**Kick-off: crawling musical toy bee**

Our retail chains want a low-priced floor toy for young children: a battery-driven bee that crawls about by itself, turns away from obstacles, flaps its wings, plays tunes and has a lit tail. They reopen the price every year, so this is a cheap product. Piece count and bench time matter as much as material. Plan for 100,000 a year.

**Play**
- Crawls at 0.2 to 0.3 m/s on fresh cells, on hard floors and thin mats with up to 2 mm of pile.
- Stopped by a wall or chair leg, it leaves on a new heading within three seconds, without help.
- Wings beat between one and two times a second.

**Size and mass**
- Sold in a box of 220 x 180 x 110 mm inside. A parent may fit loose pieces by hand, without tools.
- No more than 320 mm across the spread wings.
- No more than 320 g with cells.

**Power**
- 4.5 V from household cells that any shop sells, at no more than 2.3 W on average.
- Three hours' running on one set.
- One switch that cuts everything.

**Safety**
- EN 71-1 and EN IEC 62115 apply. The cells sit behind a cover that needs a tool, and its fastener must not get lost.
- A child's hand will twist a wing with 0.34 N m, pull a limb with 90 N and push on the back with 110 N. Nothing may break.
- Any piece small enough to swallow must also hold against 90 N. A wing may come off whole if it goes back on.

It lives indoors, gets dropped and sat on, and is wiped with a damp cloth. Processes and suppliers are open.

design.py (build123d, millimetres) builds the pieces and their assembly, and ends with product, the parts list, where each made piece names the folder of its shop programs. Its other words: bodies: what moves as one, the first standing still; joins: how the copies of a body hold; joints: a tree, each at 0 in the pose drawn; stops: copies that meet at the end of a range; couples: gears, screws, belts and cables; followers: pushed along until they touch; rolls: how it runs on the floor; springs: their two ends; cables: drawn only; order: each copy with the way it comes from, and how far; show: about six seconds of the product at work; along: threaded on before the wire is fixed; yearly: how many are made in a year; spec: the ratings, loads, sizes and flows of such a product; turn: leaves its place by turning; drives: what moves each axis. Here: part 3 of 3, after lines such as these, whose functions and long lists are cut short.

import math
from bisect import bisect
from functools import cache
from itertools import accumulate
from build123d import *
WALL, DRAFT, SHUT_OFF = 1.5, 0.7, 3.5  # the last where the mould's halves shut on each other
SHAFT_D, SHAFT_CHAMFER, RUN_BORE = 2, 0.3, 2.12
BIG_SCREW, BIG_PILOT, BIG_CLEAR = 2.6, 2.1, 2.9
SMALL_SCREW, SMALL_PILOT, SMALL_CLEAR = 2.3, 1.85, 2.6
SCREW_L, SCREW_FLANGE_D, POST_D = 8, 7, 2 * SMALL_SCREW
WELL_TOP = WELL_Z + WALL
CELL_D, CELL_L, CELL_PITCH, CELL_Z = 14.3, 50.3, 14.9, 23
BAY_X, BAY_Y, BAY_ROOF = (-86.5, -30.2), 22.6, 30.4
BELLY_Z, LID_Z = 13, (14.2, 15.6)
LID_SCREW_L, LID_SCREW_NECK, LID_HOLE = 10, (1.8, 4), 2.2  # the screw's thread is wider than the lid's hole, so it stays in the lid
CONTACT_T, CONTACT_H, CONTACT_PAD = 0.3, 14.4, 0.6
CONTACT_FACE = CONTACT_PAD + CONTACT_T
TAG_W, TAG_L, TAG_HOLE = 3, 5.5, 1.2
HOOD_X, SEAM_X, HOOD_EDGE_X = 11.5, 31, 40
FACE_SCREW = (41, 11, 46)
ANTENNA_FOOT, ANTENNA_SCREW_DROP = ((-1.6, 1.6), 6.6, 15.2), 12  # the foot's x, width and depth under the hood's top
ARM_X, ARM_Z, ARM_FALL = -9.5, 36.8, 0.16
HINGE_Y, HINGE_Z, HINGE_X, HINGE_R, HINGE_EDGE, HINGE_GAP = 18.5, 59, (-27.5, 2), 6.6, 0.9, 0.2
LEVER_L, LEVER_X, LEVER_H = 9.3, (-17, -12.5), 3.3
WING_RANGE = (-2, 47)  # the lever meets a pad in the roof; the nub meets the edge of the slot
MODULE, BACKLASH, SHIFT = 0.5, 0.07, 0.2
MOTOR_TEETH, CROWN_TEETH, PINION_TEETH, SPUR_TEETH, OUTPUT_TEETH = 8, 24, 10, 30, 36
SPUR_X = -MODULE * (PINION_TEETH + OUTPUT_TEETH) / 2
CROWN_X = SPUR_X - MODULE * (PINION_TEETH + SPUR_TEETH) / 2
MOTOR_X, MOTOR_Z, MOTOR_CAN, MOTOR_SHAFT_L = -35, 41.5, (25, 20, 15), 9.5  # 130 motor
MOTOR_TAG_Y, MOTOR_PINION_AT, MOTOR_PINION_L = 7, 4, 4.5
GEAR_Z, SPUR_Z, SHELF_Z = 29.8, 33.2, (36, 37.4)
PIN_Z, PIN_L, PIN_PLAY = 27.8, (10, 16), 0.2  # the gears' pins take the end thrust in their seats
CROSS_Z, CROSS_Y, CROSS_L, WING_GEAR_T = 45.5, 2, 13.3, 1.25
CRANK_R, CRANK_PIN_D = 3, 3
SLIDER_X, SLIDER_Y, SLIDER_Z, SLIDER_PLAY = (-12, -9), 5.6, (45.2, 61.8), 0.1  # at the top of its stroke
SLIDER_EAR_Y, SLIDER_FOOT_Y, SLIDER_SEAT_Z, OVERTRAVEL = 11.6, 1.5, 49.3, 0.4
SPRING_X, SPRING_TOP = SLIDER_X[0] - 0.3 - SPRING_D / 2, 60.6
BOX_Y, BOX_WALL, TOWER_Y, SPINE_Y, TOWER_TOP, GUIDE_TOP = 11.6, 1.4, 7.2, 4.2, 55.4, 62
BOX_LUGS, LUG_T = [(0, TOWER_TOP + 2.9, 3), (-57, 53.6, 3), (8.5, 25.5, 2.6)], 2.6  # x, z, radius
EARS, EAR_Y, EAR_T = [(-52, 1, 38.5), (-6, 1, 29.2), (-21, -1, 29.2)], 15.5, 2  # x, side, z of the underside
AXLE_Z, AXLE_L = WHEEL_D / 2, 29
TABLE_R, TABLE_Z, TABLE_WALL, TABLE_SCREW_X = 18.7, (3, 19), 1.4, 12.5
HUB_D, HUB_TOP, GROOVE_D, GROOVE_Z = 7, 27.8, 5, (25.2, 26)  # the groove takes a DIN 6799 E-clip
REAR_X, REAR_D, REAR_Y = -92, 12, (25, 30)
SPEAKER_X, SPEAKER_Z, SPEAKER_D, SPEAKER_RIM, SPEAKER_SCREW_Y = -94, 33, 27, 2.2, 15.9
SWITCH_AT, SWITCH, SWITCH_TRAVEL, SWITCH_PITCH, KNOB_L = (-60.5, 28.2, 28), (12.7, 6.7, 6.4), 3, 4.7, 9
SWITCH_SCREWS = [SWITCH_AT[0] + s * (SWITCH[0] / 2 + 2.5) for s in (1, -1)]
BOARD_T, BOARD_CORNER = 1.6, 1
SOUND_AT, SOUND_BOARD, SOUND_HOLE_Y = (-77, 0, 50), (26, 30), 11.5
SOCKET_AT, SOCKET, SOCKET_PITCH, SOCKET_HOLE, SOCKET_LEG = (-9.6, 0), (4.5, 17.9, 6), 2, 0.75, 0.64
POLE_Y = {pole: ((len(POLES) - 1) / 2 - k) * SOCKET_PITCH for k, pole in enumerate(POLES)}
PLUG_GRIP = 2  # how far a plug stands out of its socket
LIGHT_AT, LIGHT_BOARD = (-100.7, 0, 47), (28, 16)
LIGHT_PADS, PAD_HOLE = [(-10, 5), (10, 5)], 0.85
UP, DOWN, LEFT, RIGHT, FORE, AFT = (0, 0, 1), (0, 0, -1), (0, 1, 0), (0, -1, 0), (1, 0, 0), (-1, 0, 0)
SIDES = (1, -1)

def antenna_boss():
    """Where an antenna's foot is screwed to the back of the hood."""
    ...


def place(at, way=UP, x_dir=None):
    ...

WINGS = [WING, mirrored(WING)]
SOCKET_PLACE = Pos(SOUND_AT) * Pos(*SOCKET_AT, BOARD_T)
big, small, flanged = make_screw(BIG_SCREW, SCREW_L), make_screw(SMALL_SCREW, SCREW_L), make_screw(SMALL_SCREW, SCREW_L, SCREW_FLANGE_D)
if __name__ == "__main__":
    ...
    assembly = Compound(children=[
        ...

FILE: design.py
        *[place((FACE_SCREW[0] - WALL, s * FACE_SCREW[1], FACE_SCREW[2]), AFT) * big for s in SIDES],  # Face screw
        *[place((x, -LUG_T, z), RIGHT) * small for x, z, r in BOX_LUGS],  # Gearbox screw
        *[place((s * TABLE_SCREW_X, 0, AXLE_Z - 2.5), DOWN) * small for s in SIDES],  # Turntable screw
        *[Pos(SOUND_AT) * Pos(0, s * SOUND_HOLE_Y, BOARD_T) * small for s in SIDES],  # Board screw
        *[place((SEAM_X + ANTENNA_FOOT[0][1], s * antenna_boss().Y, antenna_boss().Z), FORE) * small for s in SIDES],  # Antenna screw
        *[Pos(x, s * EAR_Y, z + EAR_T) * flanged for x, s, z in EARS],  # Ear screw
        *[Pos(SPEAKER_X, s * SPEAKER_SCREW_Y, SPEAKER_Z + SPEAKER_RIM) * flanged for s in SIDES],  # Flange screw
        *[Pos(x, SWITCH_AT[1], SWITCH_AT[2] + SWITCH[2]) * flanged for x in SWITCH_SCREWS],  # Flange screw
    ])


# ================================================================ the product
YELLOW = "#ffd21e plastic"
RATIO = CROWN_TEETH / MOTOR_TEETH * SPUR_TEETH / PINION_TEETH * OUTPUT_TEETH / PINION_TEETH
WING_RATIO = CROWN_TEETH / PINION_TEETH
MOTOR_RPM, MOTOR_TORQUE, MOTOR_STALL, MESH = 8000, 0.0008, 0.0026, 0.87  # N m; what each stage passes on
MOTOR_NAME, SWITCH_NAME = "130 brushed DC motor 3-6 V 1.5 W, 8000 rpm, knurled shaft", "slide switch SPDT 2 A 30 V DC, 12.7 x 6.7, travel 3"


def made(material, finish, *names, **more):
    return {name: {"folder": name.lower().replace(" ", "_"), "material": material, "finish": finish, **more} for name in names}


def flange_screw(length):
    return {"bought": f"flange head tapping screw {SMALL_SCREW} x {length}", "material": "mild steel S235", "finish": "zinc steel", "grams": 0.35,
            "threads": [{"male": True, "d": SMALL_SCREW, "pitch": -1.0, "from": [0, 0, 0], "to": [0, 0, -length]}]}


def copies(name, count):
    return [f"{name}-{k + 1}" for k in range(count)]


def hinge(name, on, moves, at, axis, **more):
    return {"name": name, "type": "hinge", "on": on, "moves": moves, "at": list(at), "axis": list(axis), **more}


def mesh(follows, drive, ratio, follower, driver):
    return {"follows": follows, "drive": drive, "ratio": ratio, "between": [follower, driver]}


def drive(joint, ratio, stages):
    gain = ratio * MESH ** stages
    return {"joint": joint, "by": ["Motor-1", "Motor shaft-1"], "rated": round(MOTOR_TORQUE * gain, 3), "peak": round(MOTOR_STALL * gain, 3),
            "speed": round(6 * MOTOR_RPM / ratio)}


def put(names, way=None, travel=30):
    names = [names] if isinstance(names, str) else names
    return {"put": names, "from": list(way), "travel": travel} if way else {"put": names}


def rolled_in(name, x):
    """A gear whose pinion meets the wheel ahead of it, and rolls along that into its seats."""
    return {"put": [name], "turn": {"at": [x + MODULE * PINION_TEETH / 2, 0, SPUR_Z], "axis": list(UP), "angle": 18}, "path": [[-1.15, -0.45, 0], [0, -30, 0]]}


def lead(colour, start, leaves, *way, end, arrives=DOWN):
    """A 28 AWG lead, which passes each point of its way heading as from the one before to the one after."""
    points = [Vector(p) for p in (start, *way, end)]
    headings = [leaves, *(tuple((c - a).normalized()) for a, c in zip(points, points[2:])), arrives]
    return {"d": 1, "finish": f"{colour} plastic", "through": [["frame", list(p), list(h)] for p, h in zip(points, headings)]}


def plug_pin(pole):
    return tuple((SOCKET_PLACE * Pos(0, POLE_Y[pole], SOCKET[2] + PLUG_GRIP)).position)


def wing_steps(side, k, way):
    return [{"group": f"{side} wing", "steps": [put(f"{side.title()} strip-1"), put(f"Wing film-{k + 1}", way), put(f"{side.title()} spar-1", way),
                                                put(copies("Wing peg", 6)[3 * k:3 * k + 3], way)]},
            put(f"@{side} wing", Plane(WINGS[k]).y_dir * SIDES[k])]


TAG_Z = CELL_Z + CONTACT_H / 2 + TAG_L - TAG_W / 2
SWITCH_PIN_Z = SWITCH_AT[2] + SWITCH[2] + 3
MOTOR_TAG_X = MOTOR_X - MOTOR_CAN[0] - 2.6
CONTACTS = ["Plus contact-1", "Minus contact-1", *copies("Bridge contact", 2)]
SPRUNG = list(zip(copies("Cell spring", 3), ("Bridge contact-2", "Bridge contact-1", "Minus contact-1")))
LEAD_PAIR = (("red", 1, "+"), ("black", -1, "-"))  # colour, side, pole
LIMBS = ["Left arm-1", "Right arm-1", "Left leg-1", "Right leg-1"]

product = {
    "name": "Crawling musical toy bee",
    "yearly": 100000,
    "pieces": {
        **made("ABS", YELLOW, "Lower shell", "Upper shell", "Battery lid", "Hood back", "Hood front", "Left arm", "Right arm",
               "Left leg", "Right leg", "Left hinge", "Right hinge", "Left spar", "Right spar", "Left strip", "Right strip", "Turntable", "Turntable cover"),
        **made("PP", YELLOW, "Left antenna", "Right antenna"),
        **made("ABS", "#f9d3c8 plastic", "Face"),
        **made("ABS", "#e8281e plastic", "Wing peg"),
        **made("PET", "#e0239a plastic", "Wing film", flexible=True),  # clear film under a print that is mostly pink
        **made("PC", "clear", "Tail dome"),
        **made("ABS", "#d8d8d2 plastic", "Left gearbox", "Right gearbox"),
        **made("acetal (POM)", "white plastic", "Motor pinion", "Crown gear", "Spur gear", "Output gear", "Top pinion", "Mitre pinion", "Mitre gear",
               "Wing gear", "Slider"),
        **made("PP", "black plastic", "Drive wheel", "Rear wheel"),
        **made("TPE", "black rubber", "Tyre"),
        **made("cold-heading steel C10C", "nickel", "Upright shaft", "Cross shaft", "Drive axle", "Rear axle"),
        **made("spring steel", "steel", "Slider spring"),
        **made("spring steel", "nickel", "Cell spring"),
        **made("steel DC01", "nickel", "Bridge contact", "Minus contact", "Plus contact"),
        **made("FR4", "green plastic", "Sound board", "Light board"),
        "Motor": {"bought": MOTOR_NAME, "material": "steel DC01", "finish": "zinc steel", "grams": 16},
        "Motor shaft": {"bought": MOTOR_NAME, "material": "steel C45", "finish": "steel", "grams": 0.8},
        "Motor capacitor": {"bought": "ceramic disc capacitor 100 nF 50 V", "finish": "#c8781e plastic", "grams": 0.15},
        "Switch": {"bought": SWITCH_NAME, "material": "steel DC01", "finish": "nickel", "grams": 1.3},
        "Switch knob": {"bought": SWITCH_NAME, "material": "acetal (POM)", "finish": "black plastic", "grams": 0.15},
        "Speaker": {"bought": "mylar speaker 27 mm 8 ohm 0.5 W", "finish": "black plastic", "grams": 4},
        "Supply socket": {"bought": "JST B8B-PH-K socket 2 A", "material": "PA6", "finish": "white plastic", "grams": 0.45},
        "Supply plug": {"bought": "JST PHR-8 plug 2 A", "material": "PA6", "finish": "white plastic", "grams": 0.4},
        "Thrust washer": {"bought": "nylon washer DIN 125, 7.4 x 14 x 1.6", "material": "PA6", "finish": "white plastic", "grams": 0.2},
        "Collar": {"bought": f"DIN6799 {GROOVE_D}"},
        "Cell": {"bought": "CELL AA", "grams": 23},
        "Spur pin": {"bought": f"ISO2338 {SHAFT_D}x{PIN_L[0]}"},
        "Crown pin": {"bought": f"ISO2338 {SHAFT_D}x{PIN_L[1]}"},
        **{name: {"bought": f"TAPPING {BIG_SCREW}x{SCREW_L}"} for name in ("Shell screw", "Face screw")},
        "Lid screw": {"bought": f"captive pan head tapping screw {BIG_SCREW} x {LID_SCREW_L}, neck {LID_SCREW_NECK[0]} x {LID_SCREW_NECK[1]}",
                      "material": "mild steel S235", "finish": "zinc steel", "grams": 0.5,
                      "threads": [{"male": True, "d": BIG_SCREW, "pitch": -1.1, "from": [0, 0, -LID_SCREW_NECK[1]], "to": [0, 0, -LID_SCREW_L]}]},
        **{name: {"bought": f"TAPPING {SMALL_SCREW}x{SCREW_L}"} for name in ("Gearbox screw", "Turntable screw", "Board screw", "Flank screw", "Antenna screw")},
        **{name: flange_screw(SCREW_L) for name in ("Flange screw", "Ear screw")}},
    "bodies": {
        "frame": ["Lower shell-1"],
        "turntable": ["Turntable-1", "Turntable cover-1", "Collar-1", *copies("Turntable screw", 2)],
        "drive axle": ["Drive axle-1", "Mitre gear-1", *copies("Drive wheel", 2), *copies("Tyre", 2)],
        "rear axle": ["Rear axle-1", *copies("Rear wheel", 2)],
        "rotor": ["Motor shaft-1", "Motor pinion-1"],
        "crown gear": ["Crown gear-1", "Crown pin-1"],
        "spur gear": ["Spur gear-1", "Spur pin-1"],
        "upright shaft": ["Upright shaft-1", "Output gear-1", "Top pinion-1", "Mitre pinion-1"],
        "cross shaft": ["Cross shaft-1", "Wing gear-1"],
        "slider": ["Slider-1"],
        "left wing": ["Left hinge-1", "Left strip-1", "Left spar-1", "Wing film-1", *copies("Wing peg", 6)[:3]],
        "right wing": ["Right hinge-1", "Right strip-1", "Right spar-1", "Wing film-2", *copies("Wing peg", 6)[3:]],
        "switch knob": ["Switch knob-1"]},
    "joins": [
        *([a, b, "press"] for a, b in (
            ("Motor pinion-1", "Motor shaft-1"), ("Crown gear-1", "Crown pin-1"), ("Spur gear-1", "Spur pin-1"), ("Output gear-1", "Upright shaft-1"),
            ("Top pinion-1", "Upright shaft-1"), ("Wing gear-1", "Cross shaft-1"), ("Mitre gear-1", "Drive axle-1"), ("Drive wheel-1", "Drive axle-1"),
            ("Drive wheel-2", "Drive axle-1"), ("Tyre-1", "Drive wheel-1"), ("Tyre-2", "Drive wheel-2"), ("Rear wheel-1", "Rear axle-1"), ("Rear wheel-2", "Rear axle-1"))),
        *([limb, "Lower shell-1", "press"] for limb in LIMBS),  # their flanges wedge in the pockets
        *([spring, contact, "solder"] for spring, contact in SPRUNG),
        *([contact, "Lower shell-1", "press"] for contact in CONTACTS),  # their barbs bite into the slots
        *([peg, "Left strip-1" if k < 3 else "Right strip-1", "glue"] for k, peg in enumerate(copies("Wing peg", 6))),
        ["Left strip-1", "Left hinge-1", "snap"], ["Right strip-1", "Right hinge-1", "snap"], ["Collar-1", "Turntable-1", "snap"],
        ["Hood front-1", "Hood back-1", "glue"],
        ["Motor capacitor-1", "Motor-1", "solder"],
        ["Supply socket-1", "Sound board-1", "solder"],
        ["Supply plug-1", "Supply socket-1", "press"]],  # held by its contacts' grip
    "joints": [
        hinge("upright shaft", "frame", "upright shaft", (0, 0, SPUR_Z), UP),
        # The turntable swings about the upright shaft and is reckoned from it, so that its heading is upright shaft + swivel.
        # Its hub is borne by the lower shell as well
        hinge("swivel", "upright shaft", "turntable", (0, 0, WELL_TOP), UP),
        hinge("drive wheel", "turntable", "drive axle", (0, 0, AXLE_Z), LEFT),
        hinge("rear wheels", "frame", "rear axle", (REAR_X, 0, REAR_D / 2), LEFT),
        hinge("motor", "frame", "rotor", (MOTOR_X, 0, MOTOR_Z), FORE),
        hinge("crown gear", "frame", "crown gear", (CROWN_X, 0, SPUR_Z), UP),
        hinge("spur gear", "frame", "spur gear", (SPUR_X, 0, SPUR_Z), UP),
        hinge("wing crank", "frame", "cross shaft", (0, TOWER_Y, CROSS_Z), LEFT),
        {"name": "slider", "type": "slide", "on": "frame", "moves": "slider", "at": [sum(SLIDER_X) / 2, 0, sum(SLIDER_Z) / 2], "axis": list(DOWN), "range": [-OVERTRAVEL, 2 * CRANK_R]},
        hinge("left wing", "frame", "left wing", (sum(HINGE_X) / 2, HINGE_Y, HINGE_Z), FORE, range=list(WING_RANGE)),
        hinge("right wing", "frame", "right wing", (sum(HINGE_X) / 2, -HINGE_Y, HINGE_Z), AFT, range=list(WING_RANGE)),
        {"name": "switch", "type": "slide", "on": "frame", "moves": "switch knob", "at": list(SWITCH_AT), "axis": list(FORE), "range": [0, SWITCH_TRAVEL]}],
    "stops": [*({"joint": "switch", "at": at, "between": ["Switch knob-1", "Switch-1"]} for at in (0, SWITCH_TRAVEL)),
              *({"joint": f"{side} wing", "at": at, "between": [f"{side.title()} hinge-1", "Upper shell-1"]} for side in ("left", "right") for at in WING_RANGE)],
    "couples": [
        # The mitre pair is a differential: the shaft rolls both wheels or, when they are held back with about 0.7 N, skids one and swings the turntable.
        mesh("drive wheel", "swivel", 1, "Mitre gear-1", "Mitre pinion-1"),
        mesh("spur gear", "upright shaft", -OUTPUT_TEETH / PINION_TEETH, "Spur gear-1", "Output gear-1"),
        mesh("crown gear", "spur gear", -SPUR_TEETH / PINION_TEETH, "Crown gear-1", "Spur gear-1"),
        mesh("motor", "crown gear", -CROWN_TEETH / MOTOR_TEETH, "Motor pinion-1", "Crown gear-1"),
        mesh("wing crank", "upright shaft", 1 / WING_RATIO, "Wing gear-1", "Top pinion-1")],
    # The spring keeps the slider on the crank and lifts the wings through 40 degrees; their weight brings them down.
    # A wing that is held down stops the slider, and the crank runs on clear of it.
    "followers": [{"joint": "slider", "between": ["Slider-1", "Wing gear-1"], "toward": 1},
                  *({"joint": f"{side} wing", "between": [f"{side.title()} hinge-1", "Slider-1"], "toward": -1} for side in ("left", "right"))],
    "springs": [{"copy": "Slider spring-1", "from": ["frame", [SPRING_X, 0, SPRING_TOP]], "to": ["slider", [SPRING_X, 0, SLIDER_SEAT_Z]]}],
    # Both wheels are fast on one axle, so their grip (13 mN m) holds the turntable's course against the swivel's drag (1 mN m).
    # The body trails in behind it like a cart: after a start or a bump the bee comes back to straight ahead by itself.
    "rolls": {"along": list(FORE), "driven_by": "drive wheel",
              "wheels": [["drive wheel", "Tyre-1"], ["drive wheel", "Tyre-2"], ["rear wheels", "Rear wheel-1"], ["rear wheels", "Rear wheel-2"]]},
    # One motor drives all: wheel, turntable and wings take their torque from the upright shaft.
    "drives": [drive("upright shaft", RATIO, 3)],
    # Supply: 4.5 V from three AA cells in series. Motor 0.3 A, speaker 0.15 A and lights 0.045 A make 0.5 A running; a swing adds 0.09 A for a second,
    # and a start or stall takes 1.5 A at most (motor 1.3 A). Switch (2 A), plug (2 A a pole), diode (2 A) and 28 AWG leads bear that.
    # Stop: the slide switch lies in the plus lead, between the plus contact and the sound board, and cuts everything; its knob is aft for off.
    # Sound board: the cells come in on poles 1 and 8 of J1, through Schottky diode D1 and resettable fuse F1 (holds 0.75 A, trips at 1.5 A) to one rail.
    # It feeds the motor on poles 2 and 7, through its own resettable fuse F2 (holds 0.4 A, trips at 0.8 A), and the light board on 3 and 6; the melody chip's transistor drives the speaker on 4 and 5.
    # There is no brake, encoder, sensor or fan.
    "cables": [
        lead("red", (BAY_X[0] + CONTACT_FACE, CELL_PITCH, TAG_Z - TAG_HOLE / 2), FORE, (-76, 18, 38), (-66, 25, 43), end=(SWITCH_AT[0], SWITCH_AT[1], SWITCH_PIN_Z)),
        lead("red", (SWITCH_AT[0] + SWITCH_PITCH, SWITCH_AT[1], SWITCH_PIN_Z), UP, (-64, 25, 53), (-80, 13.5, 67), end=plug_pin("cells +")),
        lead("black", (BAY_X[1] - CONTACT_FACE, -CELL_PITCH, TAG_Z - TAG_HOLE / 2), AFT, (-46, -18, 38), (-64, -23, 53), (-80, -13.5, 67), end=plug_pin("cells -")),
        *(lead(colour, (MOTOR_TAG_X, s * (MOTOR_TAG_Y + 1), MOTOR_Z), (0, s, 0), (-63.5, s * 17, 47), (-66, s * 15.5, 59), (-79, s * 7, 68), end=plug_pin(f"motor {sign}"))
          for colour, s, sign in LEAD_PAIR),
        *(lead("white", (SPEAKER_X + 9.3, s * 3, SPEAKER_Z + 3.4), UP, (-89, s * 2.2, 43), (-95, s * 1.4, 53), (-92.5, s, 66), end=plug_pin(f"speaker {sign}")) for _, s, sign in LEAD_PAIR),
        *(lead(colour, (LIGHT_AT[0], -x, LIGHT_AT[2] + y), FORE, (-95, -x * 0.85, 57.5), (-91.5, -x * 0.5, 66), end=plug_pin(f"light {sign}"))
          for (colour, _, sign), (x, y) in zip(LEAD_PAIR, LIGHT_PADS))],
    # The leads are soldered to their tags and pads before the plug goes in. Gears, shafts, slider and thrust washer are greased.
    "order": [
        put("Lower shell-1"),
        *({"group": contact, "steps": [put(contact), put(spring, way)]} for (spring, contact), way in zip(SPRUNG, (AFT, FORE, AFT))),
        put("Plus contact-1", DOWN), *(put(f"@{contact}", DOWN) for _, contact in SPRUNG),
        {"group": "rear axle", "steps": [put("Rear axle-1"), put("Rear wheel-1", LEFT)]},
        put("@rear axle", LEFT, 80), put("Rear wheel-2", RIGHT),  # then the axle's middle is gripped, and its ends are riveted over the hubs
        put("Thrust washer-1", DOWN), put("Turntable-1", DOWN), put("Collar-1", FORE),
        {"group": "motor", "steps": [put(["Motor-1", "Motor shaft-1"]), put("Motor pinion-1", FORE), put("Motor capacitor-1", UP)]},
        {"group": "upright shaft", "steps": [put("Upright shaft-1"), put("Output gear-1", DOWN), put("Top pinion-1", UP)]},
        {"group": "spur gear", "steps": [put("Spur gear-1"), put("Spur pin-1", UP)]},
        {"group": "crown gear", "steps": [put("Crown gear-1"), put("Crown pin-1", UP)]},
        # The left half lies on its side. Each gear is fast on its shaft, and is laid in its seats by itself, rolling into mesh.
        # The motor slides in from behind, its pinion lengthwise between the crown's teeth.
        {"group": "gearbox", "steps": [
            put("Left gearbox-1"), put("Cross shaft-1", LEFT), put("Wing gear-1", RIGHT),
            put("@upright shaft", RIGHT), rolled_in("@spur gear", SPUR_X), rolled_in("@crown gear", CROWN_X),
            put("@motor", AFT, 45), put("Slider-1", RIGHT), put("Slider spring-1", RIGHT),
            put("Right gearbox-1", RIGHT), put(copies("Gearbox screw", 3), RIGHT)]},
        put("@gearbox", UP, 60), put(copies("Ear screw", 3), UP, 50),
        put("Mitre pinion-1", DOWN),
        {"group": "drive axle", "steps": [
            put("Drive axle-1"), put("Mitre gear-1", LEFT), put("Drive wheel-1", LEFT), put("Tyre-1", LEFT), put("Drive wheel-2", RIGHT), put("Tyre-2", RIGHT)]},
        put("@drive axle", DOWN), put("Turntable cover-1", DOWN), put(copies("Turntable screw", 2), DOWN),
        put(["Switch-1", "Switch knob-1"], UP, 50), put("Speaker-1", UP), put(copies("Flange screw", 4), UP),
        {"group": "sound board", "steps": [put("Sound board-1"), put("Supply socket-1", UP)]},
        put("@sound board", UP), put(copies("Board screw", 2), UP), put("Light board-1", UP), put("Supply plug-1", UP),
        {"group": "head", "steps": [
            put("Hood back-1"), put(["Left antenna-1", "Right antenna-1"], FORE), put(copies("Antenna screw", 2), FORE),
            put("Face-1", FORE), put(copies("Face screw", 2), AFT, 45), put("Hood front-1", FORE, 40)]},
        put("@head", UP, 50),
        *({"put": [name], "turn": {"at": [0, s * (HINGE_Y - LEVER_L), HINGE_Z], "axis": [s, 0, 0], "angle": 15}, "path": [[0, s * 6, 0], [0, 0, 30]]}
          for name, s in (("Left hinge-1", 1), ("Right hinge-1", -1))),
        put([*LIMBS, "Tail dome-1"], UP, 50),
        put("Upper shell-1", UP, 70), put(copies("Shell screw", 4), DOWN, 50), put("Flank screw-1", LEFT), put("Flank screw-2", RIGHT),
        *wing_steps("left", 0, Plane(WINGS[0]).z_dir), *wing_steps("right", 1, Plane(WINGS[1]).z_dir),
        put(copies("Cell", 3), DOWN),
        {"put": ["Battery lid-1"], "turn": {"at": [BAY_X[0] - 1.85, 0, LID_Z[0]], "axis": list(LEFT), "angle": 10}, "path": [[3, 0, -0.53], [0, 0, -30]]},
        put("Lid screw-1", DOWN)],  # it cuts its way through the lid once, and is captive from then on
    "show": [
        {"move": {"switch": SWITCH_TRAVEL}, "seconds": 0.3},
        {"light": True, "seconds": 0.2},
        {"move": {"upright shaft": -1728, "swivel": 1728}, "seconds": 2.4, "steady": True},
        {"move": {"upright shaft": -2088}, "seconds": 0.5, "steady": True},
        {"move": {"upright shaft": -3816, "swivel": 3456}, "seconds": 2.4, "steady": True}],
    "spec": {"grams": 270, "size": [194, 285, None], "volts": 4.5, "watts": 2.3, "run_hours": 3,
             # A child's hand, as in EN 71-1: a twist on a wing, a pull on a limb, a push on the back
             "loads": [{"joint": "left wing", "newton_metres": 0.34}, {"on": "Left arm-1", "newtons": 90, "way": list(LEFT), "at": [ARM_X, 40, ARM_Z]},
                       {"on": "Upper shell-1", "newtons": 110, "way": list(DOWN), "at": [-60, 0, 77.6]}]}}
